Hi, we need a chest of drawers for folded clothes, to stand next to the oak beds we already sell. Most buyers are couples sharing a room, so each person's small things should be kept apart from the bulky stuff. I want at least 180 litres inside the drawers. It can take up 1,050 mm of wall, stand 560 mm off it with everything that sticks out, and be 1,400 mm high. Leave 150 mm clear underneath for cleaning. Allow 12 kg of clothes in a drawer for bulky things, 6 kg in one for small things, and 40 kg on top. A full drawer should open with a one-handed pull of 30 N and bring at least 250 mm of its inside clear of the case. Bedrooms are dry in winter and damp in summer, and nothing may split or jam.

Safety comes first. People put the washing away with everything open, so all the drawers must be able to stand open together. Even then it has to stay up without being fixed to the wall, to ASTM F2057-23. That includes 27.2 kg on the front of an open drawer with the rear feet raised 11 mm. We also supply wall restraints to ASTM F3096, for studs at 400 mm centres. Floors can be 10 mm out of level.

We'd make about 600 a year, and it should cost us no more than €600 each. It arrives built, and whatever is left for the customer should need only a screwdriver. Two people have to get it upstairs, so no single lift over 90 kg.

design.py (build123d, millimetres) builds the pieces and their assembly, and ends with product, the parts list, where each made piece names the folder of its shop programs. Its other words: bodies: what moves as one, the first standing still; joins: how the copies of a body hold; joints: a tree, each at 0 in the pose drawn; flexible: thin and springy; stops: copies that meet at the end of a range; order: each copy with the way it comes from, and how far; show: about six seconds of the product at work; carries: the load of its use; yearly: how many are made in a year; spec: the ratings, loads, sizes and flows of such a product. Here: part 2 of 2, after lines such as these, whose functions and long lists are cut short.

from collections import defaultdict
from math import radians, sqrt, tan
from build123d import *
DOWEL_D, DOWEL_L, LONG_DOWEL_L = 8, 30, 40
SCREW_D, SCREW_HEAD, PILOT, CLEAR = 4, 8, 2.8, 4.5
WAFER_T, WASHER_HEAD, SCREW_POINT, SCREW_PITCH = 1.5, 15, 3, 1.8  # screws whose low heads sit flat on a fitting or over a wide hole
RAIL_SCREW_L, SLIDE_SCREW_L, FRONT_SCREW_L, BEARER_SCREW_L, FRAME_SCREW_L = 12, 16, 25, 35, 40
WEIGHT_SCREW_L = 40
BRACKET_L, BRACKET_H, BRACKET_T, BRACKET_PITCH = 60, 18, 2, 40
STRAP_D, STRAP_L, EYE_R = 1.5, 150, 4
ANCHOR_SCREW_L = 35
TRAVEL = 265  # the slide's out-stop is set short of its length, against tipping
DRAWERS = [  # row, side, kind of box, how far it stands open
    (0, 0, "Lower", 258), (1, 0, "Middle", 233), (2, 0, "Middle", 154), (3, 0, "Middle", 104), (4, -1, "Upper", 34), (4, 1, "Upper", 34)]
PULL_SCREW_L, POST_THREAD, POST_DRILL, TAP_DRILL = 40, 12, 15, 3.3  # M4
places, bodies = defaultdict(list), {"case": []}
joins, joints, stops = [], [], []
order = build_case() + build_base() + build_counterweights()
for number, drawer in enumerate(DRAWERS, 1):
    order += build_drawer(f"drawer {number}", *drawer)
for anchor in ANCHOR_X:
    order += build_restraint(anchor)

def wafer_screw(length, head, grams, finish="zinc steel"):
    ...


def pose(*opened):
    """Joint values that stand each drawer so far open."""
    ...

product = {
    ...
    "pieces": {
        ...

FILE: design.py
        "Long dowel": {"bought": f"wood dowel {DOWEL_D} x {LONG_DOWEL_L}, beech, fluted", "material": "beech", "finish": "beech", "grams": 1.3},
        "Pull screw": {"bought": f"ISO7045 M4x{PULL_SCREW_L}"},
        "Short slide screw": wafer_screw(RAIL_SCREW_L, SCREW_HEAD, 1.3, "blackened steel"),

        "Slide screw": wafer_screw(SLIDE_SCREW_L, SCREW_HEAD, 1.6, "blackened steel"),
        "Front screw": wafer_screw(FRONT_SCREW_L, WASHER_HEAD, 3.7),
        "Bearer screw": {"bought": f"WOOD 4x{BEARER_SCREW_L}"},
        "Frame screw": {"bought": f"WOOD 4x{FRAME_SCREW_L}"},
        "Weight screw": {"bought": f"WOOD 4x{WEIGHT_SCREW_L}"},
        "Pull washer": {"bought": "large or penny washer M4, 16 x 1.2, zinc steel", "material": "mild steel", "finish": "zinc steel", "grams": 1.76},
        "Anti-tip bracket": {"bought": f"furniture anti-tip bracket {BRACKET_L} x {BRACKET_H}, 1000 N", "material": "zinc steel", "finish": "zinc steel", "grams": 17},
        "Anti-tip strap": {"bought": f"furniture anti-tip steel cable {STRAP_D} x {STRAP_L} with eyes and screw coupling, 1000 N, packed with two wall screws 4 x 50",
                           "material": "zinc steel", "finish": "zinc steel", "grams": 6},
        "Anchor screw": wafer_screw(ANCHOR_SCREW_L, SCREW_HEAD, 3),
    },
    "bodies": bodies,
    "joins": joins,
    "joints": joints,
    "stops": stops,
    "order": order,
    "show": [{"move": pose(0, 0, 0, 0, 0, 0), "seconds": 1.2},
             {"move": pose(0, 0, TRAVEL, 0, 0, 0), "seconds": 1.1},
             {"move": pose(0, 0, 0, 0, 0, TRAVEL), "seconds": 1.1},
             {"move": pose(*[TRAVEL] * len(DRAWERS)), "seconds": 1.4},
             {"move": pose(*[out for *_, out in DRAWERS]), "seconds": 1.4}],
    "carries": [{"on": ["Top-1"], "newtons": 450}, {"on": ["Wide box bottom-1"], "newtons": 150}, {"on": ["Narrow box bottom-1"], "newtons": 75}],
    "spec": {"size": [927, None, 1251], "grams": 114000, "loads": [{"on": "Narrow front-1", "newtons": 267, "way": [0, 0, -1]}]},
}
